We make precision robot joints and sell them from a catalogue to university labs and small builders of arms and exoskeletons.
Our buyers now ask for a small motorised rotary joint, with its drive electronics inside, that bolts between two links.

1. Output: 20 N m at 47 rpm rated, 60 N m in short peaks, 52 rpm top speed. It carries 6.8 kg at 0.3 m.
2. Supply: 48 V, with a motor rated at 134 W. It gives the rated output for at least 4 minutes from cold, in a 25 °C room.
3. The output face takes 1.89 kN along or across the axis, or 28 N m of tilt, one at a time.
4. It fits within Ø60 x 95 mm, screw heads included, and weighs no more than 400 g.
5. The driven link bolts on with six M4 screws on Ø17.
6. The fixed link uses either twelve M3 screws on Ø47 from the front (eight at 22.5° + 45° steps, four at 0° + 90° steps), or eight M4 screws round the side, 45° apart, 16.5 mm behind the case's front face. One stock version serves both.
7. It turns endlessly and knows the output's angle at switch-on, without a homing move.
8. Play at 0.3 m from the axis stays under 0.05 mm.
9. The customer's harness ends in an XT30 power plug and two-way JST GH plugs, for CAN in and CAN out.
10. It is used indoors and dry. No grease may reach the work or the electronics.
11. A failed circuit board can be changed without opening the gear.
12. We need 2,000 a year. This is a premium product: accuracy comes before price, but scrap and rework hurt us.
13. We are a turning and milling shop with an assembly bench. There is no budget for dies or moulds for one size, and we can't cut fine gear teeth.

## Design

**What the arm asks of the joint**

The payload asks 6.8 kg x 9.81 x 0.3 m = 20 N m, so rated torque is everyday work. At 47 rpm the output gives 98 W. The hard parts are the play and the peak. A play of 0.05 mm at 300 mm is only 0.004 mm at a radius of 25 mm, about the largest gear that fits in Ø60. The 60 N m must also cross every joint between the two links.

**A gear without play**

A two-stage planetary gear would have to keep the play of all its meshes within that 0.004 mm, which ordinary tooth clearances exceed. A strain wave gear keeps many teeth in mesh under preload. I take a bought size 14 set with 214 teeth in 216, a ratio of 214 / 2 = 107. That also respects the limit on cutting teeth.

Its fixed ring, the circular spline, is Ø50. A motor wrapped round it would have 5 mm of radius left within Ø60 for magnets, stator and case. So the parts stand in line: output bearing, gear, motor, electronics. The case becomes Ø53, a 1.5 mm wall round the spline.

**Motor torque and heat**

The frameless motor is 38 x 14 mm and gives 0.065 N m/A. With 73% gear efficiency, 4 A gives 0.065 x 4 x 107 x 0.73 = 20.3 N m, and 12 A gives 60.9 N m. The motor turns at 47 x 107 = 5,030 rpm, and its shaft gives 98 / 0.73 = 134 W.

With about 25 W lost in the copper, some 134 + 25 - 98 = 61 W becomes heat. The motor housing is aluminium with eight grooves, 1 wide and 0.6 deep, which add over a quarter to its outer surface. Most of the heat must still leave through the link. A thermistor lets the controller cut the current at 110 °C in the winding.

**One bearing for the output**

Two thin ball bearings could use the spare 12.4 mm of length and stand about 13.5 mm apart. Tilt would then load each with 28 / 0.0135 = 2.1 kN, about twice what a 30 x 37 x 4 bearing carries. A single crossed roller bearing, 30 x 41 x 5, takes thrust, side load and tilt. Its Ø41 fits inside the M3 screws on Ø47.

Front ring and gear housing clamp its outer race; output flange and hub clamp the inner one. Each race stands 0.05 proud of its room. An ordinary width band of 0/-0.075 could leave it loose, so the bearing is bought at 0/-0.02 and the clamping steps are held to ±0.01.

**Getting 60 N m through small screws**

- Cup to hub: six M3 screws at 3.5 kN act at 8.5 mm. At plain friction of 0.15 they hold 27 N m. With a diamond-coated shim at 0.5 they hold 6 x 3,500 x 0.5 x 0.0085 = 89 N m. Dowels don't fit there: the M3 and M4 threads share Ø17 with 0.9 mm between them.
- Spline to gear housing: eight M2.5 screws at about 2.4 kN hold 8 x 2,400 x 0.15 x 0.0225 = 65 N m. That is a thin margin, so two dowels stop the spline if it slips. Their 0.1 mm of room still allows the link a shift of 0.1 x 300 / 22.5 = 1.3 mm at 0.3 m, so the screws' pull must be proved before release.
- Hub, flange and plate: three Ø3 dowels on Ø25 carry 60 / (3 x 0.0125) = 1.6 kN each. These three pieces are 7075-T6. Their dowel holes are reamed together, so they stay a marked set.
- Plate to link: at plain friction six M4 screws at 5.2 kN hold only 6 x 5,200 x 0.15 x 0.0085 = 40 N m. A second diamond-coated shim lies on the plate and raises this to 6 x 5,200 x 0.5 x 0.0085 = 133 N m. Two M4 x 10 screws hold plate and shim until the link is bolted on. They are too short to hold a link as well, so they come out and six longer ones go in, which reach 10 to 11 mm past the link's face. The manual says so, and that the shim must stay under the link.

**Keeping the cam central**

The rigid cam must run within 0.03 mm of the spline's axis. The spline's pilot and the front bearing's seat are bored in one chucking of the motor housing, the seat within 0.012 of the pilot. The gear's pilots have 0.01 of play, cam and bearing 0.005.

The shaft is 42CrMo4, so its bearing fits hold when it is hot. An 8 x 14 x 4 bearing locates it, partly nested inside the rotor to save length. The rear 12 x 18 x 4 bearing floats against a wave spring, which allows for the aluminium case growing more than the shaft.

**Two angles, no moving cable**

A sensor at the output end would need a cable past the gear. Instead, a Ø4 rod from the hub runs back through the hollow motor shaft with a magnet in its tip. One chip on the driver board reads it, and a second reads a ring magnet on the shaft. The output angle is known at switch-on, and nothing limits the turning. A steel plate shields both chips from the motor.

**Made from bar**

Without dies, the five shell pieces are turned from 6061-T6 bar or tube, milled, drilled and anodised, with fitted seats and steps masked. That suits 2,000 a year and gives the bores their accuracy directly. Gear, motor, bearings, seals and fasteners are bought. Two O-rings on the spline's faces and a lip seal on a hardened sleeve hold the grease, and the sealed bearing round the rod closes the hollow shaft. Threads round the gear chamber are blind.

**Assembly and service**

The output unit is built on the bench and enters the gear housing from the front. The motor is closed first, then brought onto the gear from behind. Its eight spline screws go in through holes in the rear housing. Five pins on the winding plug into the driver board as it is lowered, so there are no loose wires. The cover's four pillars stand unevenly, so it goes on one way only.

To change a board, take out four cover screws and four board screws and lift it off the pins.

**Check against the brief**

1. Rated torque and peak: not shown. 20.3 and 60.9 N m pass by only 1.5%, on an assumed efficiency; both must be measured warm, and a shortfall needs more current or a larger motor. Top speed: to be tested. The link holds 133 N m on its shim.
2. 134 W: met. Duty: estimated at five minutes from cold, to be tested on the lightened joint. A shell 48 g lighter stores up to 48 x 0.9 x 85 = 3,700 J less, a minute of the 61 W, which could leave only the four minutes asked.
3. Thrust and tilt: met, each alone. Of the bearing's 1.89 kN, thrust takes 0.44 x 1.89 = 0.83 kN and tilt 2 x 28 / 0.0351 = 1.6 kN. Side load: **missed at the output face**, which lies 9.3 mm ahead of the rollers and takes 1.89 / (1 + 2 x 9.3 / 35.1) = 1.24 kN. A 1.89 x 1.53 = 2.9 kN bearing hardly fits inside the M3 screws; would 1.24 kN do?
4. Size: met, Ø53 x 82.6 with screw heads. Mass: **missed**, about 448 g by estimate. Milling the shell must save 48 g; if it can't, is more allowed?
5. Driven link's pattern: met.
6. Both case patterns: met. At a friction of 0.15, 60 N m needs 1.4 kN from each of twelve M3 screws or 1.9 kN from each of eight M4, which class 8.8 gives.
7. Endless turning: met, no cable crosses the joint. Angle at switch-on: not shown, since the encoder chips aren't in the model yet.
8. Play: the gear set's expected 18 seconds of arc is 0.026 mm at 0.3 m; to be tested. This leaves out the output bearing: 0.003 mm of axial play there rocks the link by 2 x 0.003 x 300 / 35.1 = 0.05 mm, so it must be ordered preloaded.
9. Plugs: met, one XT30 and two two-way JST GH sockets.
10. Grease: to be tested in the run-in. The output bearing has its own seal, but round its races only clamped metal faces hold the grease, with no O-ring. The hollow shaft opens into the gear chamber, and only the small rod bearing's seals keep grease from the board. The cover's socket openings aren't sealed.
11. Board change: met.
12. Volume: suits bar work; price not costed. About one joint in twenty may miss the cam's centring and, ungauged, show it only at the run-in. So every closed motor is gauged before its cam goes on: a ring turned in the spline's pilot carries a dial round a ground bush on the cam's seat, and the dial shows twice the offset. This is repeated at each quarter turn of the shaft, whose own run-out could hide the offset at one angle, and the largest reading counts. The gauge's limit is still to be set, since the play of spline and cam takes a share of the 0.03 mm. That still leaves 2,000 / 20 = 100 motors a year to rework, so closer fits must cut the misses.
13. No dies, no tooth cutting: met.

There is no brake, so a load drives the joint back when power fails. That can hurt someone, so catalogue and manual both carry this warning: "This joint has no brake. When power fails, its load can fall. Wherever it could fall on a person, fit a brake outside the joint."

Two more points remain. The gear's life at full torque is estimated in hundreds of hours, not thousands; is that enough? Hub, flange and plate can only be replaced together.

The model that follows has neither a lighter shell nor a stronger output bearing. Steps 1 and 3 hold up its release.

1. Thin the shell: work out where 48 g can go without weakening its threads and bearing seats. Then settle mass, side load and gear life with the buyer.
2. Build the gauge and set its limit.
3. Specify the bearing's preload, place the chips, tighten the cam's fits and prove the spline screws' pull.

design.py (build123d, millimetres) builds the pieces and their assembly, and ends with product, the parts list, where each made piece names the folder of its shop programs. Its other words: bodies: what moves as one, the first standing still; joins: how the copies of a body hold; joints: a tree, each at 0 in the pose drawn; couples: gears, screws, belts and cables; cables: drawn only; order: each copy with the way it comes from, and how far; show: about six seconds of the product at work; stands: false if it is held, hung or bolted down; mounted: what a wall, door or bench holds; part_of: the larger machine; yearly: how many are made in a year; spec: the ratings, loads, sizes and flows of such a product; drives: what moves each axis; tools: tool points with their payload; unit: two parts of one bought reducer or screw; tolerances: datums, sizes and fits that matter, by piece. Part 1 of 2:

FILE: design.py
"""Strain wave joint actuator: 48 V frameless motor, 107:1 gear, two encoders and a CAN driver in one cylinder.

Every piece is built about its own z axis, with z = 0 on the face toward the output and +z toward the rear.
A size named ..._AT is a station: the distance behind the face of the front ring.
"""
import math

from build123d import *


# Shell
OD = 53
RING_T, GEAR_L, MOTOR_L, REAR_L, COVER_L = 5, 20.5, 22, 14, 12
GEAR_AT = RING_T
SPLINE_AT = GEAR_AT + GEAR_L
REAR_AT = SPLINE_AT + MOTOR_L
COVER_AT = REAR_AT + REAR_L
END_AT = COVER_AT + COVER_L
EDGE, SEAM, BREAK = 0.3, 0.2, 0.1  # chamfers: lead-ins and free edges; seams and narrow rims; the mouths of holes
FIT = 0.03  # play of a plain pilot or a bonded seat
WIDE_FIT = 0.07  # play of the cover's pilot
PILOT_ZONE, BEARING_ZONE = 0.02, 0.012  # position of each pilot to its piece's other seat; of the seat of the bearing next to the cam
SLIP, CLOSE = 0.01, 0.005  # play of its pilots; of the cam and the bearing next to it
LIGHT_PRESS = 0.005  # grip on the tight ring of a thin bearing
GAP = 0.15  # left open beside a clamped part, so that the screws bear on it
HAIR = 0.05  # slight play within a bought part
CASE_TURN, OUTPUT_TURN = 60, 21

# Metric threads: pitch, tap drill and clearance hole; socket cap screws: head diameter, key and the blend of the head's rim
PITCH = {2: 0.4, 2.5: 0.45, 3: 0.5, 4: 0.7}
TAP_DRILL = {2: 1.6, 2.5: 2.05, 3: 2.5, 4: 3.3}
CLEAR = {2: 2.2, 2.5: 2.7, 3: 3.2, 4: 4.2}
HEAD = {2.5: (4.5, 2, 0.25), 3: (5.5, 2.5, 0.3), 4: (7, 3, 0.7)}
SUNK_HEAD = {2: (4.5, 1.3), 2.5: (5.6, 1.5)}  # countersunk screws: head diameter and key
RUN_OUT = 2  # pitches drilled beyond a blind thread
HEAD_SEAT_D = 4.8  # counterbore or pocket for an M2.5 head
DOWEL_D, DOWEL_GRIP = 2.5, 0.02  # ISO 8734 m6, hardened: pressed in on one side, sliding on the other
DOWEL_ROOM = 0.1  # the pilots alone centre the spline and its screws carry the torque; the dowels clock it and back them up
DOWEL_TIGHT, DOWEL_SLIP = DOWEL_D - DOWEL_GRIP, DOWEL_D + DOWEL_ROOM
DOWEL_DRILL, REAM_SHORT = 2.35, 0.6  # drilled first, and so much deeper than a blind hole is reamed

# Output bearing: crossed rollers, size 3005
XR_BORE, XR_OD, XR_W, XR_AT = 30, 41, 5, 1.8
XR_INNER_OD, XR_OUTER_ID = 34.4, 35.8
XR_ROLLER, XR_ROLLERS = 2, 48
XR_BACK_AT, XR_SEAT_D = XR_AT + XR_W, XR_OD - LIGHT_PRESS
NIP = 0.05  # each race stands so much proud of its room, so that the screws clamp it
XR_W_BAND, STEP_BAND = 0.02, 0.01  # the bearing is bought at most so much under its width; plus or minus on the steps that clamp it

# Front ring and gear housing
RING_OPENING, RING_PCD = 38, 47
RING_SCREW_TURN, RING_SCREW_SEAT, RING_SCREW_L = 45, 2.7, 8
SMALL_HOLE_D, LARGE_HOLE_D = 3.1, 4
EIGHT_TURN = 22.5  # patterns of eight lie between the side threads
RING_SPIGOT_D, RECESS_L = 42.8, XR_BACK_AT - NIP - GEAR_AT
FRONT_THREAD_L = 6.5
SIDE_AT, SIDE_COUNT, SIDE_MOUTH_D = 16.5, 8, 4.3
SIDE_THREAD_L, SIDE_DRILL_L = 4.7, 5.8  # blind, so that the grease stays in
GEAR_BORE = 38
ORING_BORE, ORING_CORD, GLAND_D, GLAND_L = 38, 1, 40.6, 0.8
CASE_PCD, CASE_THREAD_L = 45, 6.5  # screws and dowels that join the housings
CASE_DOWEL_L, CASE_DOWEL_IN, CASE_DOWEL_HOLE_L = 14, 3.8, 4.5

# Output flange
FLANGE_D, PLATE_T, FLANGE_PROUD = 33, 2.5, 2.5
FLANGE_AT = -FLANGE_PROUD
PLATE_AT = FLANGE_AT - PLATE_T
FLANGE_L = XR_AT + NIP - FLANGE_AT
OUTPUT_PCD, OUTPUT_HOLES = 17, 6
FLANGE_SCREW_L = 10  # two hold plate and shim until the link's own six, which are longer, take their place
HUB_AT, HUB_COLLAR_T, HUB_PILOT_L = 0.5, 1.2, 4
HUB_D, HUB_SEAT_L = XR_BORE - SLIP, XR_BACK_AT - HUB_AT  # near g6, since the aluminium grows into the race as it warms
HUB_L = HUB_SEAT_L + HUB_COLLAR_T
HUB_THREAD_L, HUB_DRILL_L = 5.6, 6.7  # blind from either face, so that the grease stays in
# Under the plate, three screws clamp the inner race, and between them three dowels are pressed through the flange into hub and plate
CLAMP_PCD, CLAMP_COUNT, CLAMP_TURN, CLAMP_SCREW_L, CLAMP_THREAD_L = 25, 3, 90, 8, 5.9
CLAMP_SINK_D, CLAMP_SUNK = 5.8, 0.1  # the heads lie so far under the flange's face
HUB_DOWEL_D, HUB_DOWEL_L, HUB_DOWEL_TURN, HUB_DOWEL_DRILL, PLATE_DOWEL_IN = 3, 8, 30, 2.7, 1.5  # 1.6 kN each at peak torque
HUB_DOWEL_GRIP = 0.01  # a light press, since the bearing's seat lies close behind these dowels and must stay round
HUB_DOWEL_TIGHT, HUB_DOWEL_AT, PLATE_DRILL_L = HUB_DOWEL_D - HUB_DOWEL_GRIP, FLANGE_AT - PLATE_DOWEL_IN, 2
HUB_DOWEL_IN = HUB_DOWEL_AT + HUB_DOWEL_L - HUB_AT
# The cup's six screws are class 12.9, drawn to 3.5 kN each. They press the diamond shim with 80 MPa, and at its friction of 0.5 the cup holds 90 N m
CUP_SCREW_TURN, CUP_SCREW_L = 30, 10

# Gear set: size 14 cup, 214 teeth in 216
CUP_TEETH, SPLINE_TEETH = 214, 216
RATIO = CUP_TEETH // (SPLINE_TEETH - CUP_TEETH)
SPLINE_OD, SPLINE_W, SPLINE_PILOT_L, SPLINE_TIP_D, TOOTH_H = 50, 6, 2, 35.7, 0.3
CUP_ID, CUP_WALL, CUP_TIP_D, CUP_CORNER_R = 34.4, 0.3, 35.6, 1.2
BOSS_D, BOSS_BORE, BOSS_T, BOSS_PROUD = 23, 11, 2.4, 1
SHIM_T, CUP_WASHER_T, CUP_WASHER_ID = 0.1, 3, 11.2
SHIM_AT = HUB_AT + HUB_L
CUP_AT = SHIM_AT + SHIM_T
LINK_SHIM_AT = PLATE_AT - SHIM_T  # a second shim, under the link: its six M4 screws hold 133 N m with it, and 40 N m without
CUP_WASHER_AT = CUP_AT + BOSS_T
PARTITION_AT = SPLINE_AT + SPLINE_W
CUP_L = PARTITION_AT - CUP_AT
CAM_AT, CAM_L, CAM_HUB_D, CAM_MAJOR, CAM_OVAL = 23.5, 7.7, 14.6, 25.4, 0.7
FLEX_W, FLEX_RACE_T, FLEX_BALL, FLEX_BALLS = 5.5, 0.9, 3, 23

# Small bearings, as bore, outside and width
FRONT_BEARING, REAR_BEARING, ROD_BEARING = (8, 14, 4), (12, 18, 4), (4, 7, 2.5)
FRONT_BEARING_AT, REAR_BEARING_AT, ROD_BEARING_AT = 36, 53, 60
FRONT_SHOULDER_AT = FRONT_BEARING_AT + FRONT_BEARING[2]
WAVE_AT = REAR_BEARING_AT + REAR_BEARING[2]
WAVE_OD, WAVE_ID, WAVE_T, WAVE_HIGH, WAVE_FREE = 17.7, 15.4, 0.25, 0.8, 1.3

# The motor housing's partition, with the shaft seal and the located bearing
PARTITION_T, PARTITION_RECESS_D, FRONT_SEAT_D = 2.3, 36.4, FRONT_BEARING[1] + CLOSE
PARTITION_BOSS_D, PARTITION_LIP_D, PARTITION_LIP_T = 16.8, 12.6, 0.8
ORING_GROOVE_ID, ORING_GROOVE_W = 38.2, 1.5  # the second O-ring is stretched on its inner wall, and so stays in
RETAINER_OD, RETAINER_ID, RETAINER_T, RETAINER_GROOVE_D, RETAINER_GROOVE_W = 14.7, 12.6, 0.5, 14.8, 0.7
RETAINER_AT = FRONT_BEARING_AT - RETAINER_T
RETAINER_GROOVE_AT = RETAINER_AT - FIT  # the rest of its width lies under the bearing's chamfer
SEAL_BORE, SEAL_W, SEAL_GRIP = 10, 3, 0.2  # the seal is moulded so much over its seat and under its track
SEAL_AT = RETAINER_AT - SEAL_W
SLEEVE_AT = CAM_AT + CAM_L
SLEEVE_L = FRONT_BEARING_AT - SLEEVE_AT

# Frameless motor, 12 slots and 14 poles
STATOR_AT, STATOR_OD, STATOR_ID, STACK_L = 38, 38, 24, 14
SLOTS, YOKE_ID, POLE_W, SHOE_T, SLOT_MOUTH = 12, 34.4, 3.4, 0.8, 1.2
COIL_R, COIL_DEPTH, COIL_W, END_TURN = 12.7, 3.9, 6.5, 3
STAR_RING_OD, STAR_RING_ID, STAR_RING_T = 35.4, 25, 0.8
STAR_RING_AT = STATOR_AT + STACK_L + END_TURN
ROTOR_BORE, ROTOR_YOKE_D, AIR_GAP, POLES, MAGNET_GAP = 18, 20.6, 0.3, 14, 0.7
STATOR_TURN, STATOR_PIN_R, STATOR_PIN_L, STATOR_PIN_HOLE_D = 7, 19.6, 8, 2.55  # one pin keys the stack, behind a tooth, and both housings
NTC_R, NTC_TURN, NTC_D = 16.5, STATOR_TURN + 10.5 * 360 / SLOTS, 2  # between two coils

# The motor's plug: five pins in the star ring, and their sockets under the driver board
LEAD_R, PHASE_TURNS, NTC_PIN_TURNS = 16, (246, 270, 294), (332, 352)
LEAD_TURNS = PHASE_TURNS + NTC_PIN_TURNS
LEAD_PIN_D, LEAD_PIN_L, LEAD_TAIL_L, LEAD_COLLAR_D, LEAD_COLLAR_T, LEAD_HOLE_D, LEAD_WAY_D = 1.5, 10, 0.5, 2.4, 0.6, 1.6, 4
LEAD_PIN_AT = STAR_RING_AT + STAR_RING_T - LEAD_TAIL_L
SOCKET_D, SOCKET_L, SOCKET_BORE, SOCKET_DEPTH, SOCKET_CLIP_L, SOCKET_GRIP, SOCKET_TAIL_L = 2.6, 5.5, 1.8, 4.8, 1, 0.04, 2.2

# Motor shaft and sensing rod
SHAFT_AT, SHAFT_END_AT, SHAFT_BORE = 19, 65.5, 4.4
NUT_PITCH, NUT_AF, NUT_T = 0.75, 13, 4
RELIEF_AT, RELIEF_D, RELIEF_W = 22.8, 6.9, 1.5
KEY_AT, KEY_W, KEY_L, KEYWAY_DEPTH = 28, 2, 6, 1.2  # DIN 6885 A
FRONT_SHOULDER_D, REAR_SHOULDER_D, ROTOR_SEAT_AT, COLLAR_D, COLLAR_T = 9.6, 13.2, 41.5, 19.5, 0.5
WAIST_D, LAND_W = 9.6, 2  # rotor and stator are each centred by two lands
UNDERCUT, UNDERCUT_W = 0.3, 0.7  # run-out for the grinding wheel at a shoulder
SHAFT_NECK_D, ROD_SEAT_D = 11, ROD_BEARING[1] + 2 * SLIP  # this bearing is too slight to be pressed, and is bonded
MOTOR_MAGNET, MOTOR_MAGNET_AT, MOTOR_SENSOR_R = (10, 16, 4), 62.5, 10.1  # as many poles as the rotor, so that it gives the electrical angle; 50 mT
OUTPUT_MAGNET_D, OUTPUT_MAGNET_T, OUTPUT_MAGNET_AT = 3, 2, 63  # sunk in the rod, which therefore draws out through the shaft; 50 mT
ROD_AT, ROD_D, ROD_HOLE_D, ROD_DRILL = 5, ROD_BEARING[0] - SLIP, ROD_BEARING[0] + FIT, 3.8
ROD_L = OUTPUT_MAGNET_AT + OUTPUT_MAGNET_T - ROD_AT

# Motor housing
GROOVES, GROOVE_PITCH, GROOVE_W, GROOVE_DEPTH = 8, 2.5, 1, 0.6
MOTOR_AT = SPLINE_AT + GAP
FIRST_GROOVE_AT = SPLINE_AT + (MOTOR_L - (GROOVES - 1) * GROOVE_PITCH) / 2
WINDING_BORE, MOTOR_SPIGOT_D, MOTOR_SPIGOT_L = 36.6, 40, 4.5
GLUE_FILM = 0.08  # between the lands, thick enough to follow the housing as it warms
GLUE_BORE = STATOR_OD + 2 * GLUE_FILM
POCKET_TURN, POCKET_ARC, POCKET_FLOOR_AT = 45, 56, 36
CASE_SCREW_L, MOTOR_DOWEL_HOLE_L = 16, 4.7

# Rear housing, which carries the floating bearing and the driver board
WEB_AT, DECK_AT, DECK_D, WEB_HOLE_D = 56.8, 58.5, 50, 16.4  # the hole passes over the motor's encoder magnet
STATOR_STOP_AT = STATOR_AT + STACK_L + GAP
REAR_BOSS_D, REAR_SEAT_D = 23, REAR_BEARING[1] + SLIP
REAR_POCKET_R, REAR_POCKET_W, REAR_POCKET_ARC, REAR_POCKET_DEPTH = 22.1, 6, 48, 7
REAR_SCREW_SEAT_AT, REAR_SCREW_L = 54.5, 12
STANDOFF_PCD, STANDOFF_TURNS, STANDOFF_L, STANDOFF_AF, STANDOFF_STUD, STANDOFF_BORE_L = 41, (50, 130, 230, 320), 8, 4, 4, 5

# Rear cover, which is screwed down on four pillars; they stand unevenly, so that it goes on one way only
COVER_BORE, COVER_FLOOR_T, COVER_SPIGOT_ID, COVER_SPIGOT_L = 50, 2, 48.4, 2
COVER_PCD, PILLAR_TURNS, PILLAR_AF, COVER_SCREW_L = 44, (34, 146, 214, 304), 3, 5
PILLAR_L = END_AT - COVER_FLOOR_T - DECK_AT
POWER_TURN, WINDOW_GAP = 90, 0.3  # all three sockets lie on this side, and fill their openings but for this gap
THUMB_R, THUMB_W, THUMB_DEPTH, THUMB_CORNER_R, WINDOW_CORNER_R = 12.5, 20, 1.2, 3, 0.75  # a recess bares the CAN plugs' latches

# Shield and driver board
SHIELD_OD, SHIELD_ID, SHIELD_T, SHIELD_EAR_D = 39.6, 17, 0.5, 5
DRIVER_AT = DECK_AT + SHIELD_T + STANDOFF_L
DRIVER_D, DRIVER_T, DRIVER_NOTCH_W, DRIVER_SCREW_L = 47, 1.6, 4.2, 5
PAD_L, PAD_W, PAD_T, BRIDGE_Y, BRIDGE_PITCH, FET_W, FET_H = 24, 5, 2.5, -9.6, 8, 3.3, 1
POWER_R, CAN_R, CAN_PITCH = 11.8, 17.7, 9  # the power socket's pins, the CAN sockets' middles
PAD_AT = END_AT - COVER_FLOOR_T - PAD_T  # the transistors press 0.6 into it

# The XT30 power socket and the JST GH sockets of the CAN bus
XT_W, XT_H, XT_BACK, XT_MOUTH, XT_WALL, XT_CUP_L = 9.9, 5.2, 4.1, 13.1, 0.5, 6  # XT30PW-M, measured outward from its legs
XT_PITCH, XT_PIN_D, XT_HOLE_D, XT_LEG_L, XT_PEG_X, XT_PEG_PITCH, XT_PEG_HOLE_D = 5, 1.8, 1.9, 2.2, 10, 11, 1
GH_W, GH_DEPTH, GH_H, GH_WALL, GH_CUP_L, GH_LATCH_W, GH_PITCH = 5.75, 4.25, 4.15, 0.6, 3.2, 2, 1.25  # BM02B-GHS-TBT
POWER_NOTCH_W, NOTCH_END_AT = XT_W + 2 * WINDOW_GAP, DRIVER_AT + WINDOW_GAP

UP = (Align.CENTER, Align.CENTER, Align.MIN)
DOWN = (Align.CENTER, Align.CENTER, Align.MAX)


def polar(r, angle):
    return r * math.cos(math.radians(angle)), r * math.sin(math.radians(angle))


def spots(pcd, turns):
    return [polar(pcd / 2, turn) for turn in turns]


def section(*corners):
    """Half section of a round piece, from corners (diameter, z)."""
    with BuildSketch(Plane.XZ) as half:
        Polygon(*[(d / 2, z) for d, z in corners], align=None)
    return half.sketch


def band(bore, outside, width, z=0):
    """Half section of a plain ring."""
    return section((bore, z), (outside, z), (outside, z + width), (bore, z + width))


def rims(piece, *corners):
    """The circular edges at corners (diameter, z)."""
    circles = piece.edges().filter_by(GeomType.CIRCLE)
    return [e for e in circles if any(abs(2 * e.radius - d) < 1e-3 and (e.arc_center - Vector(0, 0, z)).length < 1e-3 for d, z in corners)]


def mouths(piece, d, z):
    """The edges of the holes of one diameter in the face at z."""
    return [e for e in piece.edges().filter_by(GeomType.CIRCLE) if abs(2 * e.radius - d) < 1e-3 and abs(e.arc_center.Z - z) < 1e-3]


def drill_depth(m, thread_length):
    return thread_length + RUN_OUT * PITCH[m]


def tapped_hole(m, length):
    Hole(m / 2, length)
    Hole(TAP_DRILL[m] / 2, drill_depth(m, length))


def reamed_hole(d, length, drill=DOWEL_DRILL):
    Hole(d / 2, length)
    Hole(drill / 2, length + REAM_SHORT)


def arc_slots(z, r, width, arc, middle, count=1):
    """Round-ended slots along a circle."""
    with BuildSketch(Plane.XY.offset(z)) as slots:
        for k in range(count):
            SlotArc(Edge.make_circle(r, start_angle=middle + 360 * k / count - arc / 2, end_angle=middle + 360 * k / count + arc / 2), width)
    return slots.sketch


def teeth(z, count, root_d, tip_d):
    """Outline of a row of fine teeth."""
    step = 360 / count
    with BuildSketch(Plane.XY.offset(z)) as outline:
        Polygon(*[polar(d / 2, (k + part) * step) for k in range(count) for d, part in ((root_d, 0), (tip_d, 0.35), (tip_d, 0.65))], align=None)
    return outline.sketch


# ---------------------------------------------------------------- the case

def make_front_ring():
    end = XR_BACK_AT - GAP
    spigot = RING_SPIGOT_D - SLIP
    with BuildPart() as ring:
        revolve(section((RING_OPENING, 0), (OD, 0), (OD, RING_T), (spigot, RING_T), (spigot, end), (XR_SEAT_D, end), (XR_SEAT_D, XR_AT),
                        (RING_OPENING, XR_AT)), Axis.Z)
        chamfer(rims(ring, (OD, 0), (XR_SEAT_D, end)), EDGE)
        chamfer(rims(ring, (OD, RING_T), (RING_OPENING, 0), (spigot, end)), SEAM)
        with PolarLocations(RING_PCD / 2, 4, RING_SCREW_TURN):
            Hole(CLEAR[2.5] / 2)
            Hole(HEAD_SEAT_D / 2, RING_SCREW_SEAT)
        with PolarLocations(RING_PCD / 2, 8, EIGHT_TURN):
            Hole(SMALL_HOLE_D / 2)
        with PolarLocations(RING_PCD / 2, 4):
            Hole(LARGE_HOLE_D / 2)
        chamfer(mouths(ring, SMALL_HOLE_D, 0), BREAK)
    return ring.part


def make_gear_housing():
    gland = GEAR_L - GLAND_L
    with BuildPart() as housing:
        revolve(section((RING_SPIGOT_D, 0), (OD, 0), (OD, GEAR_L), (GLAND_D, GEAR_L), (GLAND_D, gland), (GEAR_BORE, gland), (GEAR_BORE, RECESS_L),
                        (RING_SPIGOT_D, RECESS_L)), Axis.Z)
        chamfer(rims(housing, (OD, 0), (OD, GEAR_L), (RING_SPIGOT_D, 0)), SEAM)
        chamfer(rims(housing, (GEAR_BORE, gland), (GEAR_BORE, RECESS_L)), EDGE)
        with PolarLocations(RING_PCD / 2, 4, RING_SCREW_TURN):
            tapped_hole(2.5, FRONT_THREAD_L)
        with PolarLocations(RING_PCD / 2, 8, EIGHT_TURN):  # for the link's screws
            tapped_hole(3, FRONT_THREAD_L)
        with PolarLocations(RING_PCD / 2, 4):
            tapped_hole(3, FRONT_THREAD_L)
        with Locations((0, 0, GEAR_L)):
            with PolarLocations(CASE_PCD / 2, 8, EIGHT_TURN):
                tapped_hole(2.5, CASE_THREAD_L)
            with PolarLocations(CASE_PCD / 2, 2):
                reamed_hole(DOWEL_TIGHT, CASE_DOWEL_HOLE_L)
        with PolarLocations(OD / 2, SIDE_COUNT):
            with Locations(Location((0, 0, SIDE_AT - GEAR_AT), (0, 90, 0))):
                CounterSinkHole(4 / 2, SIDE_MOUTH_D / 2, SIDE_THREAD_L, 90)
                Hole(TAP_DRILL[4] / 2, SIDE_DRILL_L)
    return housing.part


def make_motor_housing():  # the spline's pilot and the front bearing's seat are bored together
    floor, lip, shoulder, back = (at - MOTOR_AT for at in (PARTITION_AT, FRONT_SHOULDER_AT, STATOR_AT, REAR_AT))
    recess, wall, boss, end = floor + GLAND_L, floor + PARTITION_T, lip + PARTITION_LIP_T, back + MOTOR_SPIGOT_L
    spigot, seat = MOTOR_SPIGOT_D - SLIP, STATOR_OD + FIT
    with BuildPart() as housing:
        revolve(section((SPLINE_OD, 0), (OD, 0), (OD, back), (spigot, back), (spigot, end), (seat, end), (seat, shoulder), (WINDING_BORE, shoulder),
                        (WINDING_BORE, wall), (PARTITION_BOSS_D, wall), (PARTITION_BOSS_D, boss), (PARTITION_LIP_D, boss), (PARTITION_LIP_D, lip),
                        (FRONT_SEAT_D, lip), (FRONT_SEAT_D, recess), (PARTITION_RECESS_D, recess), (PARTITION_RECESS_D, floor), (SPLINE_OD, floor)), Axis.Z)
        chamfer(rims(housing, (OD, 0), (OD, back)), SEAM)
        chamfer(rims(housing, (SPLINE_OD, 0), (spigot, end), (seat, end), (FRONT_SEAT_D, recess)), EDGE)
        revolve(band(seat, GLUE_BORE, end - LAND_W - boss, boss), Axis.Z, mode=Mode.SUBTRACT)
        revolve(band(FRONT_SEAT_D, RETAINER_GROOVE_D, RETAINER_GROOVE_W, RETAINER_GROOVE_AT - MOTOR_AT), Axis.Z, mode=Mode.SUBTRACT)
        revolve(band(ORING_GROOVE_ID, ORING_GROOVE_ID + 2 * ORING_GROOVE_W, GLAND_L, floor), Axis.Z, mode=Mode.SUBTRACT)
        with BuildSketch(Plane.XZ):  # cooling grooves with round bottoms
            with Locations(*[(OD / 2, FIRST_GROOVE_AT - MOTOR_AT + k * GROOVE_PITCH) for k in range(GROOVES)]):
                SlotOverall(2 * GROOVE_DEPTH, GROOVE_W)
        revolve(axis=Axis.Z, mode=Mode.SUBTRACT)
        extrude(arc_slots(back, CASE_PCD / 2, HEAD_SEAT_D, POCKET_ARC, POCKET_TURN, 4), POCKET_FLOOR_AT - REAR_AT, dir=(0, 0, 1), mode=Mode.SUBTRACT)
        with PolarLocations(CASE_PCD / 2, 8, EIGHT_TURN):
            Hole(CLEAR[2.5] / 2)
        with Locations((0, 0, back)), PolarLocations(CASE_PCD / 2, 4):
            tapped_hole(2.5, CASE_THREAD_L)
        with Locations((0, 0, floor)), PolarLocations(CASE_PCD / 2, 2):
            reamed_hole(DOWEL_SLIP, MOTOR_DOWEL_HOLE_L)
        with Locations((0, 0, end)), PolarLocations(STATOR_PIN_R, 1, STATOR_TURN):
            Hole(STATOR_PIN_HOLE_D / 2, STATOR_PIN_L)
    return housing.part


def make_rear_housing():
    stop, face, lip, web, deck = (at - REAR_AT for at in (STATOR_STOP_AT, REAR_BEARING_AT, WAVE_AT + WAVE_HIGH, WEB_AT, DECK_AT))
    with BuildPart() as housing:
        revolve(section((MOTOR_SPIGOT_D, 0), (OD, 0), (OD, REAR_L), (DECK_D, REAR_L), (DECK_D, deck), (WEB_HOLE_D, deck), (WEB_HOLE_D, lip),
                        (REAR_SEAT_D, lip), (REAR_SEAT_D, face), (WINDING_BORE, face), (WINDING_BORE, stop), (MOTOR_SPIGOT_D, stop)), Axis.Z)
        chamfer(rims(housing, (OD, 0), (OD, REAR_L)), SEAM)
        chamfer(rims(housing, (MOTOR_SPIGOT_D, 0), (DECK_D, REAR_L), (REAR_SEAT_D, face)), EDGE)
        revolve(band(REAR_BOSS_D, WINDING_BORE, web - face, face), Axis.Z, mode=Mode.SUBTRACT)  # room for the end turns
        extrude(arc_slots(0, REAR_POCKET_R, REAR_POCKET_W, REAR_POCKET_ARC, POCKET_TURN, 4), REAR_POCKET_DEPTH, dir=(0, 0, 1), mode=Mode.SUBTRACT)
        with PolarLocations(STATOR_PIN_R, 1, STATOR_TURN):
            Hole(STATOR_PIN_HOLE_D / 2, stop)
        with Locations((0, 0, deck)):
            with PolarLocations(CASE_PCD / 2, 4):
                Hole(CLEAR[2.5] / 2)
                Hole(HEAD_SEAT_D / 2, DECK_AT - REAR_SCREW_SEAT_AT)
            with PolarLocations(CASE_PCD / 2, 8, EIGHT_TURN):  # the spline screws go in here, so the motor is closed before it meets the gear
                Hole(HEAD_SEAT_D / 2)
            with Locations(*spots(STANDOFF_PCD, STANDOFF_TURNS), *spots(COVER_PCD, PILLAR_TURNS)):
                Hole(2 / 2)
            with Locations(*spots(2 * LEAD_R, LEAD_TURNS)):
                Hole(LEAD_WAY_D / 2, deck - web)
    return housing.part


def make_rear_cover():
    end = COVER_SPIGOT_L + COVER_L
    floor, spigot, shoulder = end - COVER_FLOOR_T, DECK_D - WIDE_FIT, COVER_SPIGOT_L + GAP
    neck, flare = COVER_SPIGOT_L + 1, COVER_BORE - COVER_SPIGOT_ID
    with BuildPart() as cover:
        revolve(section((COVER_SPIGOT_ID, 0), (spigot, 0), (spigot, shoulder), (OD, shoulder), (OD, end), (0, end), (0, floor),
                        (COVER_BORE, floor), (COVER_BORE, neck + flare), (COVER_SPIGOT_ID, neck)), Axis.Z)
        chamfer(rims(cover, (OD, end)), EDGE)
        chamfer(rims(cover, (OD, shoulder), (spigot, 0)), SEAM)
        with BuildSketch(), PolarLocations(OD / 2, 1, POWER_TURN):  # notch for the power socket
            Rectangle(OD / 4, POWER_NOTCH_W)
        extrude(amount=NOTCH_END_AT - COVER_AT + COVER_SPIGOT_L, mode=Mode.SUBTRACT)
        with BuildSketch(Plane.XY.offset(end)), PolarLocations(THUMB_R + THUMB_W / 2, 1, POWER_TURN):
            RectangleRounded(THUMB_W, THUMB_W, THUMB_CORNER_R)
        extrude(amount=-THUMB_DEPTH, mode=Mode.SUBTRACT)
        with BuildSketch(Plane.XY.offset(end)), PolarLocations(CAN_R, 1, POWER_TURN), GridLocations(0, CAN_PITCH, 1, 2):  # windows for the CAN sockets
            RectangleRounded(GH_DEPTH + 2 * WINDOW_GAP, GH_W + 2 * WINDOW_GAP, WINDOW_CORNER_R)
        extrude(amount=-COVER_FLOOR_T, mode=Mode.SUBTRACT)
        with Locations((0, 0, end)), Locations(*spots(COVER_PCD, PILLAR_TURNS)):
            CounterSinkHole(CLEAR[2] / 2, SUNK_HEAD[2][0] / 2, 2 * COVER_FLOOR_T, 90)
    return cover.part


def make_shield_plate():  # keeps the motor's field off the encoders; the standoffs clamp its ears
    with BuildPart() as shield:
        with BuildSketch():
            Circle(SHIELD_OD / 2)
            Circle(SHIELD_ID / 2, mode=Mode.SUBTRACT)
            with Locations(*spots(STANDOFF_PCD, STANDOFF_TURNS)):
                Circle(SHIELD_EAR_D / 2)
                Circle(CLEAR[2] / 2, mode=Mode.SUBTRACT)
            with Locations(*spots(2 * LEAD_R, LEAD_TURNS)):
                Circle(LEAD_WAY_D / 2, mode=Mode.SUBTRACT)
        extrude(amount=SHIELD_T)
    return shield.part


# ---------------------------------------------------------------- the output

def make_flange_plate():
    with BuildPart() as plate:
        Cylinder(FLANGE_D / 2, PLATE_T, align=UP)
        chamfer(rims(plate, (FLANGE_D, 0)), EDGE)
        chamfer(rims(plate, (FLANGE_D, PLATE_T)), SEAM)
        with PolarLocations(OUTPUT_PCD / 2, OUTPUT_HOLES):
            Hole(CLEAR[4] / 2)
        chamfer(mouths(plate, CLEAR[4], 0), BREAK)
        with Locations((0, 0, PLATE_T)), PolarLocations(CLAMP_PCD / 2, CLAMP_COUNT, HUB_DOWEL_TURN):  # blind, from the back
            Hole(HUB_DOWEL_TIGHT / 2, PLATE_DOWEL_IN)
            Hole(HUB_DOWEL_DRILL / 2, PLATE_DRILL_L)
    return plate.part


def make_output_flange():
    floor, recess = HUB_AT - FLANGE_AT, HUB_D + FIT
    with BuildPart() as flange:
        revolve(section((0, 0), (FLANGE_D, 0), (FLANGE_D, FLANGE_L), (recess, FLANGE_L), (recess, floor), (0, floor)), Axis.Z)
        chamfer(rims(flange, (FLANGE_D, 0), (FLANGE_D, FLANGE_L), (recess, FLANGE_L)), SEAM)
        with PolarLocations(OUTPUT_PCD / 2, OUTPUT_HOLES):
            Hole(CLEAR[4] / 2)
        chamfer(mouths(flange, CLEAR[4], 0), BREAK)
        with PolarLocations(CLAMP_PCD / 2, CLAMP_COUNT, HUB_DOWEL_TURN):
            Hole(HUB_DOWEL_TIGHT / 2)
        with PolarLocations(CLAMP_PCD / 2, CLAMP_COUNT, CLAMP_TURN), Locations(Rot(180, 0, 0)):
            CounterSinkHole(CLEAR[2.5] / 2, CLAMP_SINK_D / 2, floor, 90)
    return flange.part


def make_output_hub():
    pilot, end = BOSS_BORE - SLIP, HUB_L + HUB_PILOT_L
    with BuildPart() as hub:
        revolve(section((0, 0), (HUB_D, 0), (HUB_D, HUB_SEAT_L), (FLANGE_D, HUB_SEAT_L), (FLANGE_D, HUB_L), (pilot, HUB_L), (pilot, end), (0, end)), Axis.Z)
        chamfer(rims(hub, (HUB_D, 0), (pilot, end)), EDGE)
        for m, face, turn in ((4, 0, 0), (3, HUB_L, CUP_SCREW_TURN)):  # for the link's screws and the cup's
            with Locations((0, 0, face)), PolarLocations(OUTPUT_PCD / 2, OUTPUT_HOLES, turn):
                Hole(m / 2, HUB_THREAD_L)
                Hole(TAP_DRILL[m] / 2, HUB_DRILL_L)
        with PolarLocations(CLAMP_PCD / 2, CLAMP_COUNT, CLAMP_TURN):
            Hole(2.5 / 2, CLAMP_THREAD_L)
            Hole(TAP_DRILL[2.5] / 2, HUB_DRILL_L)
        with PolarLocations(CLAMP_PCD / 2, CLAMP_COUNT, HUB_DOWEL_TURN):
            reamed_hole(HUB_DOWEL_TIGHT, HUB_DOWEL_IN, HUB_DOWEL_DRILL)
        with Locations((0, 0, end)):
            reamed_hole(ROD_HOLE_D, HUB_AT + end - ROD_AT, ROD_DRILL)
    return hub.part


def make_cup_washer():
    with BuildPart() as washer:
        revolve(band(CUP_WASHER_ID, BOSS_D, CUP_WASHER_T), Axis.Z)
        chamfer(washer.edges().filter_by(GeomType.CIRCLE), SEAM)
        with PolarLocations(OUTPUT_PCD / 2, OUTPUT_HOLES, CUP_SCREW_TURN):
            Hole(CLEAR[3] / 2)
    return washer.part


def make_sensing_rod():  # brings the output's angle to the driver board
    with BuildPart() as rod:
        Cylinder(ROD_D / 2, ROD_L, align=UP)
        chamfer(rims(rod, (ROD_D, 0), (ROD_D, ROD_L)), SEAM)
        with Locations((0, 0, ROD_L)):
            Hole((OUTPUT_MAGNET_D + FIT) / 2, OUTPUT_MAGNET_T)
    return rod.part


# ---------------------------------------------------------------- the rotor

# The shaft's steps from the front, each as its diameter and the station where it ends
SHAFT_STEPS = [(FRONT_BEARING[0] - FIT, RELIEF_AT), (RELIEF_D, RELIEF_AT + RELIEF_W), (FRONT_BEARING[0] - CLOSE, FRONT_BEARING_AT),
               (FRONT_BEARING[0] + LIGHT_PRESS, FRONT_SHOULDER_AT - UNDERCUT_W), (FRONT_BEARING[0] - UNDERCUT, FRONT_SHOULDER_AT),
               (FRONT_SHOULDER_D, ROTOR_SEAT_AT), (ROTOR_BORE - FIT, ROTOR_SEAT_AT + LAND_W), (WAIST_D, STATOR_AT + STACK_L - LAND_W),
               (ROTOR_BORE - FIT, STATOR_AT + STACK_L), (COLLAR_D, STATOR_AT + STACK_L + COLLAR_T), (REAR_SHOULDER_D, REAR_BEARING_AT),
               (REAR_BEARING[0] - UNDERCUT, REAR_BEARING_AT + UNDERCUT_W), (REAR_BEARING[0] + LIGHT_PRESS, WAVE_AT),
               (SHAFT_NECK_D, MOTOR_MAGNET_AT), (MOTOR_MAGNET[0] - FIT, SHAFT_END_AT)]


def make_motor_shaft():  # steel, so that the fits of its bearings hold when it is hot
    starts = [SHAFT_AT] + [at for _, at in SHAFT_STEPS]
    outside = [(d, at - SHAFT_AT) for (d, end), start in zip(SHAFT_STEPS, starts) for at in (start, end)]
    length, seat = SHAFT_END_AT - SHAFT_AT, ROD_BEARING_AT - SHAFT_AT
    with BuildPart() as shaft:
        revolve(section((SHAFT_BORE, 0), *outside, (ROD_SEAT_D, length), (ROD_SEAT_D, seat), (SHAFT_BORE, seat)), Axis.Z)
        chamfer(rims(shaft, outside[0]), 2 * EDGE)
        chamfer(rims(shaft, (ROTOR_BORE - FIT, ROTOR_SEAT_AT - SHAFT_AT), (REAR_BEARING[0] + LIGHT_PRESS, WAVE_AT - SHAFT_AT)), EDGE)
        chamfer(rims(shaft, outside[-1], (ROD_SEAT_D, length)), SEAM)
        with BuildSketch(Plane.YZ.offset(FRONT_BEARING[0] / 2)), Locations((0, KEY_AT - SHAFT_AT)):
            SlotOverall(KEY_L, KEY_W, rotation=90)
        extrude(amount=-KEYWAY_DEPTH, mode=Mode.SUBTRACT)
    return shaft.part


def make_seal_sleeve():  # hard track for the seal's lip, and spacer between cam and bearing
    with BuildPart() as sleeve:
        revolve(band(FRONT_BEARING[0], SEAL_BORE, SLEEVE_L), Axis.Z)
        chamfer(rims(sleeve, (SEAL_BORE, 0), (SEAL_BORE, SLEEVE_L)), EDGE)
    return sleeve.part


# ---------------------------------------------------------------- the board

def make_driver_board():
    with BuildPart() as board:
        with BuildSketch():
            Circle(DRIVER_D / 2)
            for turn in PILLAR_TURNS:  # the cover's pillars pass here, and guide the board onto the motor's pins
                with PolarLocations(COVER_PCD / 2 + DRIVER_NOTCH_W / 2, 1, turn):
                    SlotOverall(2 * DRIVER_NOTCH_W, DRIVER_NOTCH_W, mode=Mode.SUBTRACT)
        extrude(amount=DRIVER_T)
        with Locations(*spots(STANDOFF_PCD, STANDOFF_TURNS)):
            Hole(CLEAR[2] / 2)
        with Locations(*spots(2 * LEAD_R, LEAD_TURNS)):
            Hole(LEAD_HOLE_D / 2)
        with PolarLocations(POWER_R, 1, POWER_TURN):
            with GridLocations(0, XT_PITCH, 1, 2):
                Hole(XT_HOLE_D / 2)
            with Locations((XT_PEG_X, 0)), GridLocations(0, XT_PEG_PITCH, 1, 2):
                Hole(XT_PEG_HOLE_D / 2)
    return board.part


# ---------------------------------------------------------------- bought: the gear set

def make_circular_spline():
    with BuildPart() as spline:
        revolve(section((GEAR_BORE - 1, 0), (GEAR_BORE - 1, -SPLINE_PILOT_L), (GEAR_BORE - SLIP, -SPLINE_PILOT_L), (GEAR_BORE - SLIP, 0), (SPLINE_OD - SLIP, 0),
                        (SPLINE_OD - SLIP, SPLINE_W), (0, SPLINE_W), (0, 0)), Axis.Z)
        chamfer(rims(spline, (SPLINE_OD - SLIP, 0), (SPLINE_OD - SLIP, SPLINE_W)), EDGE)
        chamfer(rims(spline, (GEAR_BORE - SLIP, -SPLINE_PILOT_L)), SEAM)
        with PolarLocations(CASE_PCD / 2, 8, EIGHT_TURN):
            Hole(CLEAR[2.5] / 2)
        with PolarLocations(CASE_PCD / 2, 2):
            Hole(DOWEL_SLIP / 2)
        extrude(teeth(0, SPLINE_TEETH, SPLINE_TIP_D + 2 * TOOTH_H, SPLINE_TIP_D), SPLINE_W, mode=Mode.SUBTRACT)
    return spline.part


def make_flexspline():  # drawn round, as it is before the cam pushes its teeth into mesh
    outside, inner_floor = CUP_ID + 2 * CUP_WALL, BOSS_PROUD + CUP_WALL
    with BuildPart() as cup:
        revolve(section((BOSS_BORE, 0), (BOSS_D, 0), (BOSS_D, BOSS_PROUD), (outside, BOSS_PROUD), (outside, CUP_L), (CUP_ID, CUP_L), (CUP_ID, inner_floor),
                        (BOSS_D, inner_floor), (BOSS_D, BOSS_T), (BOSS_BORE, BOSS_T)), Axis.Z)
        fillet(rims(cup, (CUP_ID, inner_floor)), CUP_CORNER_R - CUP_WALL)
        fillet(rims(cup, (outside, BOSS_PROUD)), CUP_CORNER_R)
        with PolarLocations(OUTPUT_PCD / 2, OUTPUT_HOLES, CUP_SCREW_TURN):
            Hole(CLEAR[3] / 2)
        extrude(teeth(CUP_L - SPLINE_W, CUP_TEETH, outside + HAIR, CUP_TIP_D), SPLINE_W)
        with Locations((0, 0, CUP_L)):
            Hole(CUP_ID / 2, SPLINE_W)
    return cup.part


def oval(z, major):
    with BuildSketch(Plane.XY.offset(z)) as outline:
        Ellipse(major / 2, (major - CAM_OVAL) / 2)
    return outline.sketch


def make_wave_generator_cam():
    with BuildPart() as cam:
        extrude(oval(CAM_L - FLEX_W, CAM_MAJOR), FLEX_W)
        Cylinder(CAM_HUB_D / 2, CAM_L, align=UP)
        Hole(FRONT_BEARING[0] / 2)
        with BuildSketch(), Locations((FRONT_BEARING[0] / 2, 0)):
            Rectangle(KEY_W, KEY_W)
        extrude(amount=CAM_L, mode=Mode.SUBTRACT)
        with PolarLocations((CAM_MAJOR + CAM_HUB_D) / 4 - EDGE, 4, 45):  # grease passes here
            Hole(3 / 2)
    return cam.part


def make_wave_generator_bearing():  # thin races bent oval by the cam, with their balls
    outside = CUP_ID - FIT
    middle = (outside + CAM_MAJOR) / 2
    with BuildPart() as bearing:
        extrude(oval(0, outside), FLEX_W)
        extrude(oval(0, outside - 2 * FLEX_RACE_T), FLEX_W, mode=Mode.SUBTRACT)
        extrude(oval(0, CAM_MAJOR + 2 * FLEX_RACE_T), FLEX_W)
        extrude(oval(0, CAM_MAJOR), FLEX_W, mode=Mode.SUBTRACT)
        balls = [polar(1, 360 * k / FLEX_BALLS) for k in range(FLEX_BALLS)]
        with Locations(*[(x * middle / 2, y * (middle - CAM_OVAL) / 2, FLEX_W / 2) for x, y in balls]):
            Sphere(FLEX_BALL / 2)
    return bearing.part


def friction_shim(m, turn):
    with BuildPart() as shim:
        revolve(band(BOSS_BORE + 2 * SEAM, BOSS_D, SHIM_T), Axis.Z)
        with PolarLocations(OUTPUT_PCD / 2, OUTPUT_HOLES, turn):
            Hole(CLEAR[m] / 2)
    return shim.part


# ---------------------------------------------------------------- bought: the motor

def make_stator_stack():
    with BuildPart() as stack:
        with BuildSketch():
            Circle(STATOR_OD / 2)
            Circle(YOKE_ID / 2, mode=Mode.SUBTRACT)
            with PolarLocations((STATOR_ID + YOKE_ID) / 4, SLOTS):
                Rectangle((YOKE_ID - STATOR_ID) / 2 + SHOE_T, POLE_W)
            Circle(STATOR_ID / 2 + SHOE_T)
            Circle(STATOR_ID / 2, mode=Mode.SUBTRACT)
            with PolarLocations(STATOR_ID / 2, SLOTS, 180 / SLOTS):
                Rectangle(3 * SHOE_T, SLOT_MOUTH, mode=Mode.SUBTRACT)
        extrude(amount=STACK_L)
        chamfer(rims(stack, (STATOR_OD, 0), (STATOR_OD, STACK_L)), SEAM)
        with Locations((STATOR_PIN_R, 0)):
            Hole(STATOR_PIN_HOLE_D / 2)
    return stack.part


def make_stator_winding():  # one coil round each tooth
    with BuildPart() as winding:
        with BuildSketch(*[Plane.YZ.rotated((0, 0, 360 * k / SLOTS)).offset(COIL_R) for k in range(SLOTS)]), Locations((0, STACK_L / 2)):
            RectangleRounded(COIL_W, STACK_L + 2 * END_TURN, END_TURN - 1)
            Rectangle(POLE_W, STACK_L, mode=Mode.SUBTRACT)
        extrude(amount=COIL_DEPTH)
    return winding.part


def make_star_ring():  # its tracks join the coils in star, and lead phases and thermistor to the five pins
    with BuildPart() as ring:
        revolve(band(STAR_RING_ID, STAR_RING_OD, STAR_RING_T), Axis.Z)
        with PolarLocations(NTC_R, 1, NTC_TURN):
            Hole(NTC_D / 2)
        with Locations(*spots(2 * LEAD_R, LEAD_TURNS)):
            Hole(LEAD_HOLE_D / 2)
    return ring.part


def make_motor_pin():
    with BuildPart() as pin:
        Cylinder(LEAD_PIN_D / 2, LEAD_PIN_L, align=UP)
        chamfer(rims(pin, (LEAD_PIN_D, LEAD_PIN_L)), EDGE)
        with Locations((0, 0, LEAD_TAIL_L)):
            Cylinder(LEAD_COLLAR_D / 2, LEAD_COLLAR_T, align=UP)
    return pin.part


def make_thermistor():
    with BuildPart() as bead:
        Cylinder(NTC_D / 2, END_TURN + STAR_RING_T, align=UP)
        fillet(bead.edges().filter_by(GeomType.CIRCLE), EDGE)
    return bead.part


def make_rotor_yoke():
    with BuildPart() as yoke:
        revolve(band(ROTOR_BORE, ROTOR_YOKE_D, STACK_L), Axis.Z)
        chamfer(rims(yoke, (ROTOR_BORE, 0), (ROTOR_BORE, STACK_L)), SEAM)
    return yoke.part


def make_rotor_magnets():
    with BuildPart() as magnets:
        revolve(band(ROTOR_YOKE_D, STATOR_ID - 2 * AIR_GAP, STACK_L), Axis.Z)
        with PolarLocations(ROTOR_YOKE_D / 2, POLES):
            Box(STATOR_ID - ROTOR_YOKE_D, MAGNET_GAP, STACK_L, align=UP, mode=Mode.SUBTRACT)
    return magnets.part


# ---------------------------------------------------------------- bought: bearings, seals and springs

def crossed_race(play):
    """Half section of the square track that the crossed rollers run in."""
    middle, half = (XR_INNER_OD + XR_OUTER_ID) / 2, (XR_ROLLER + play) / math.sqrt(2)
    return section((middle - 2 * half, XR_W / 2), (middle, XR_W / 2 - half), (middle + 2 * half, XR_W / 2), (middle, XR_W / 2 + half))


def make_output_bearing_outer():
    with BuildPart() as ring:
        revolve(band(XR_OUTER_ID, XR_OD, XR_W), Axis.Z)
        chamfer(rims(ring, (XR_OD, 0), (XR_OD, XR_W)), EDGE)
        revolve(crossed_race(0), Axis.Z, mode=Mode.SUBTRACT)
    return ring.part


def make_output_bearing_inner():
    with BuildPart() as ring:
        revolve(band(XR_BORE, XR_INNER_OD, XR_W), Axis.Z)
        chamfer(rims(ring, (XR_BORE, 0), (XR_BORE, XR_W)), EDGE)
        revolve(crossed_race(FIT), Axis.Z, mode=Mode.SUBTRACT)
    return ring.part

def make_output_bearing_rollers():
    with BuildPart() as rollers:
        for first, lean in ((0, 45), (360 / XR_ROLLERS, -45)):
            with PolarLocations((XR_INNER_OD + XR_OUTER_ID) / 4, XR_ROLLERS // 2, first), Locations((0, 0, XR_W / 2)):
                Cylinder(XR_ROLLER / 2, XR_ROLLER - 2 * HAIR, rotation=(0, lean, 0))
    return rollers.part


def make_output_bearing_seal():  # presses on the inner ring
    with BuildPart() as seal:
        revolve(band(XR_INNER_OD - SEAM, XR_OUTER_ID, 0.5, SEAM), Axis.Z)
    return seal.part


def ball_bearing_inner(bore, outside, width):
    with BuildPart() as ring:
        revolve(band(bore, bore + 0.28 * (outside - bore), width), Axis.Z)
        chamfer(rims(ring, (bore, 0), (bore, width)), SEAM)
    return ring.part


def ball_bearing_outer(bore, outside, width):  # with its shields and the balls between them
    height, shield = outside - bore, SEAM
    with BuildPart() as ring:
        revolve(section((outside, 0), (outside, width), (outside - 0.28 * height, width), (outside - 0.28 * height, width - shield),
                        (bore + 0.32 * height, width - shield),
                        (bore + 0.32 * height, width - 2 * shield), (outside - 0.28 * height, width - 2 * shield), (outside - 0.28 * height, 2 * shield),
                        (bore + 0.32 * height, 2 * shield), (bore + 0.32 * height, shield), (outside - 0.28 * height, shield), (outside - 0.28 * height, 0)), Axis.Z)
        chamfer(rims(ring, (outside, 0), (outside, width)), SEAM)
        with Locations((0, 0, width / 2)), PolarLocations(bore / 2 + 0.27 * height, round(2 * (bore + outside) / height) + 3):
            Sphere(0.125 * height)
    return ring.part


def make_shaft_seal():  # its lip faces the grease
    outside, lip = FRONT_BEARING[1] + SEAL_GRIP, SEAL_BORE - SEAL_GRIP
    with BuildPart() as seal:
        revolve(section((outside, 0), (outside, SEAL_W), (SEAL_BORE + 1, SEAL_W), (lip, 1), (lip, 0.5), (SEAL_BORE + 1, 0.5),
                        (SEAL_BORE + 1.8, SEAL_W - 0.7), (outside - 1.2, SEAL_W - 0.7), (outside - 1.2, 0)), Axis.Z)
    return seal.part


def make_o_ring():
    with BuildPart() as ring:
        Torus((ORING_BORE + ORING_CORD) / 2, ORING_CORD / 2)
    return ring.part


def make_retaining_ring():
    with BuildPart() as ring:
        revolve(band(RETAINER_ID, RETAINER_OD, RETAINER_T), Axis.Z, 350)
    return ring.part


def make_wave_spring():  # as fitted, pressed down from its free height
    rise = (WAVE_HIGH - WAVE_T) / 2
    waves = [Edge.make_spline([(*polar(d / 2, a), rise + rise * math.cos(math.radians(3 * a))) for a in range(0, 360, 10)], periodic=True) for d in (WAVE_ID, WAVE_OD)]
    with BuildPart() as spring:
        extrude(Face.make_surface_from_curves(*waves), WAVE_T, dir=(0, 0, 1))
    return spring.part


def make_motor_encoder_magnet():
    with BuildPart() as magnet:
        revolve(band(*MOTOR_MAGNET), Axis.Z)
        fillet(magnet.edges().filter_by(GeomType.CIRCLE), SEAM)
    return magnet.part


def make_output_encoder_magnet():
    with BuildPart() as magnet:
        Cylinder(OUTPUT_MAGNET_D / 2, OUTPUT_MAGNET_T, align=UP)
        fillet(magnet.edges().filter_by(GeomType.CIRCLE), SEAM)
    return magnet.part


# ---------------------------------------------------------------- bought: on the board

def make_power_transistor():
    with BuildPart() as package:
        Box(FET_W, FET_W, FET_H, align=UP)
        chamfer(package.faces().sort_by(Axis.Z)[-1].edges(), FET_H / 10)
    return package.part


def make_power_socket():  # its mouth faces +x and is square on one side only, so that the plug fits one way
    with BuildPart() as socket:
        with BuildSketch(Plane.YZ.offset(XT_MOUTH)) as shroud:
            Rectangle(XT_W, XT_H, align=(Align.CENTER, Align.MIN))
            chamfer(shroud.vertices().group_by(Axis.X)[0], XT_H / 4)
        extrude(amount=XT_BACK - XT_MOUTH)
        with Locations((XT_PEG_X, 0)), GridLocations(0, XT_PEG_PITCH, 1, 2):
            Box(2, 2 * (XT_PEG_PITCH - XT_W), XT_H / 2, align=UP)
            Cylinder(XT_PEG_HOLE_D / 2 - HAIR, XT_LEG_L, align=DOWN)
        extrude(offset(shroud.sketch, -XT_WALL, kind=Kind.INTERSECTION, mode=Mode.PRIVATE), -XT_CUP_L, mode=Mode.SUBTRACT)
        with BuildSketch(Plane.YZ), Locations((0, XT_H / 2)), GridLocations(XT_PITCH, 0, 2, 1):
            Circle(XT_PIN_D / 2)
        extrude(amount=XT_MOUTH, mode=Mode.SUBTRACT)
    return socket.part


def make_power_contacts():
    with BuildPart() as contacts:
        for y in (-XT_PITCH / 2, XT_PITCH / 2):
            with BuildLine() as bend:
                FilletPolyline((0, y, -XT_LEG_L), (0, y, XT_H / 2), (XT_MOUTH - 1, y, XT_H / 2), radius=XT_PIN_D)
            with BuildSketch(Plane.XY.offset(-XT_LEG_L)), Locations((0, y)):
                Circle(XT_PIN_D / 2)
            sweep(path=bend.line)
    return contacts.part


def make_can_socket():  # the plug comes from +z, and its latch catches in the wall toward +x
    with BuildPart() as socket:
        Box(GH_DEPTH, GH_W, GH_H, align=UP)
        with Locations((0, 0, GH_H)):
            Box(GH_DEPTH - 2 * GH_WALL, GH_W - 2 * GH_WALL, GH_CUP_L, align=DOWN, mode=Mode.SUBTRACT)
        with Locations((GH_DEPTH / 2, 0, GH_H - 2 * GH_WALL)):
            Box(2 * GH_WALL, GH_LATCH_W, 2 * GH_WALL, align=DOWN, mode=Mode.SUBTRACT)
        with Locations((-GH_WALL, 0)), GridLocations(0, GH_PITCH, 1, 2):
            Box(GH_WALL, SEAM, GH_CUP_L, align=UP)
    return socket.part


def make_motor_socket():
    waist, clip = LEAD_PIN_D - SOCKET_GRIP, SOCKET_DEPTH / 3
    with BuildPart() as socket:
        revolve(section((SOCKET_D - SEAM, 0), (SOCKET_D, 0), (SOCKET_D, SOCKET_L), (LEAD_PIN_D, SOCKET_L), (LEAD_PIN_D, SOCKET_L + SOCKET_TAIL_L),
                        (0, SOCKET_L + SOCKET_TAIL_L), (0, SOCKET_DEPTH), (SOCKET_BORE, SOCKET_DEPTH), (SOCKET_BORE, clip + SOCKET_CLIP_L),
                        (waist, clip + SOCKET_CLIP_L), (waist, clip)), Axis.Z)
    return socket.part


def make_thermal_pad():
    with BuildPart() as pad:
        Box(PAD_L, PAD_W, PAD_T, align=UP)
    return pad.part


# ---------------------------------------------------------------- bought: fasteners

def hexagon(z, across_flats):
    with BuildSketch(Plane.XY.offset(z)) as outline:
        RegularPolygon(across_flats / 2, 6, major_radius=False)
    return outline.sketch


def cap_screw(m, length):  # ISO 4762
    head, key, blend = HEAD[m]
    with BuildPart() as screw:
        Cylinder(head / 2, m, align=UP)
        Cylinder(m / 2, length, align=DOWN)
        fillet(rims(screw, (head, m)), blend)
        chamfer(rims(screw, (m, -length)), 0.12 * m)
        extrude(hexagon(m, key), -0.55 * m, mode=Mode.SUBTRACT)
        with Locations((0, 0, m)):  # lead-in for the key
            CounterSinkHole(0.4 * key, 0.65 * key, m / 2, 90)
    return screw.part


def sunk_screw(m, length):  # ISO 10642
    head, key = SUNK_HEAD[m]
    with BuildPart() as screw:
        revolve(section((0, 0), (head, 0), (m, (m - head) / 2), (m, -length), (0, -length)), Axis.Z)
        chamfer(rims(screw, (m, -length)), SEAM)
        extrude(hexagon(0, key), -0.45 * m, mode=Mode.SUBTRACT)
    return screw.part


def pan_screw(length):  # ISO 7045 M2
    head, high = 4, 1.6
    with BuildPart() as screw:
        Cylinder(head / 2, high, align=UP)
        Cylinder(2 / 2, length, align=DOWN)
        fillet(rims(screw, (head, high)), high / 2)
        chamfer(rims(screw, (2, -length)), SEAM)
        with BuildSketch(Plane.XY.offset(high)):
            Rectangle(2, 0.5)
            Rectangle(0.5, 2)
        extrude(amount=-0.9, mode=Mode.SUBTRACT)
    return screw.part


def dowel(d, length):  # ISO 8734
    with BuildPart() as pin:
        Cylinder(d / 2, length, align=UP)
        chamfer(pin.edges().filter_by(GeomType.CIRCLE), d / 10)
    return pin.part


def make_key():  # DIN 6885 A
    with BuildPart() as key:
        with BuildSketch(Plane.YZ):
            SlotOverall(KEY_L, KEY_W, rotation=90)
        extrude(amount=KEY_W)
    return key.part


def make_shaft_nut():  # ISO 4035 M8 x 0.75
    with BuildPart() as nut:
        revolve(band(FRONT_BEARING[0], NUT_AF + 2, NUT_T), Axis.Z)
        chamfer(rims(nut, (NUT_AF + 2, 0), (NUT_AF + 2, NUT_T)), 1)
        extrude(hexagon(0, NUT_AF), NUT_T, mode=Mode.INTERSECT)
    return nut.part


def hexagon_standoff(length, across_flats):  # M2
    with BuildPart() as standoff:
        extrude(hexagon(0, across_flats), length)
        Cylinder(2 / 2, STANDOFF_STUD, align=DOWN)
        chamfer(rims(standoff, (2, -STANDOFF_STUD)), SEAM)
        with Locations((0, 0, length)):
            Hole(2 / 2, STANDOFF_BORE_L)
    return standoff.part


# ---------------------------------------------------------------- the assembly

def case(at, turn=0):
    """A place on the axis at a station, turned with the case."""
    return Location((0, at, OD / 2), (-90, 0, CASE_TURN + turn))


def output(at):
    return Location((0, at, OD / 2), (-90, 0, OUTPUT_TURN))


def around(place, pcd, count, first=0):
    return [place * spot for spot in PolarLocations(pcd / 2, count, first).local_locations]


def among(place, pcd, turns):
    return [place * Rot(0, 0, turn) * Pos(pcd / 2, 0) for turn in turns]


if __name__ == "__main__":
    head_first = Rot(180, 0, 0)
    ring_screw, flange_screw, cup_screw = cap_screw(2.5, RING_SCREW_L), cap_screw(4, FLANGE_SCREW_L), cap_screw(3, CUP_SCREW_L)
    case_screw, rear_screw = cap_screw(2.5, CASE_SCREW_L), cap_screw(2.5, REAR_SCREW_L)
    clamp_screw, cover_screw, driver_screw = sunk_screw(2.5, CLAMP_SCREW_L), sunk_screw(2, COVER_SCREW_L), pan_screw(DRIVER_SCREW_L)
    hub_dowel, case_dowel, o_ring = dowel(HUB_DOWEL_D, HUB_DOWEL_L), dowel(DOWEL_D, CASE_DOWEL_L), make_o_ring()
    standoff, pillar = hexagon_standoff(STANDOFF_L, STANDOFF_AF), hexagon_standoff(PILLAR_L, PILLAR_AF)
    transistor, can_socket, motor_pin, motor_socket = make_power_transistor(), make_can_socket(), make_motor_pin(), make_motor_socket()
    power_end = case(DRIVER_AT, POWER_TURN) * Pos(POWER_R, 0) * head_first
    assembly = Compound(children=[
        case(0) * make_front_ring(),  # Front ring-1
        case(GEAR_AT) * make_gear_housing(),  # Gear housing-1
        case(MOTOR_AT) * make_motor_housing(),  # Motor housing-1
        case(REAR_AT) * make_rear_housing(),  # Rear housing-1
        case(COVER_AT - COVER_SPIGOT_L) * make_rear_cover(),  # Rear cover-1
        *[p * head_first * ring_screw for p in around(case(RING_SCREW_SEAT), RING_PCD, 4, RING_SCREW_TURN)],  # Ring screw
        *[p * case_screw for p in around(case(POCKET_FLOOR_AT), CASE_PCD, 8, EIGHT_TURN)],  # Spline screw
        *[p * case_dowel for p in around(case(SPLINE_AT - CASE_DOWEL_IN), CASE_PCD, 2)],  # Spline dowel
        *[p * rear_screw for p in around(case(REAR_SCREW_SEAT_AT), CASE_PCD, 4)],  # Rear screw
        *[p * pillar for p in among(case(DECK_AT), COVER_PCD, PILLAR_TURNS)],  # Cover pillar
        *[p * cover_screw for p in among(case(END_AT), COVER_PCD, PILLAR_TURNS)],  # Cover screw
        *[case(at) * o_ring for at in (SPLINE_AT - GLAND_L / 2, PARTITION_AT + GLAND_L / 2)],  # O-ring
        case(XR_AT) * make_output_bearing_outer(),  # Output bearing outer ring-1
        case(XR_AT) * make_output_bearing_rollers(),  # Output bearing rollers-1
        case(XR_AT) * make_output_bearing_seal(),  # Output bearing seal-1
        output(XR_AT) * make_output_bearing_inner(),  # Output bearing inner ring-1
        output(PLATE_AT) * make_flange_plate(),  # Flange plate-1
        output(FLANGE_AT) * make_output_flange(),  # Output flange-1
        output(HUB_AT) * make_output_hub(),  # Output hub-1
        output(LINK_SHIM_AT) * friction_shim(4, 0),  # Link shim-1
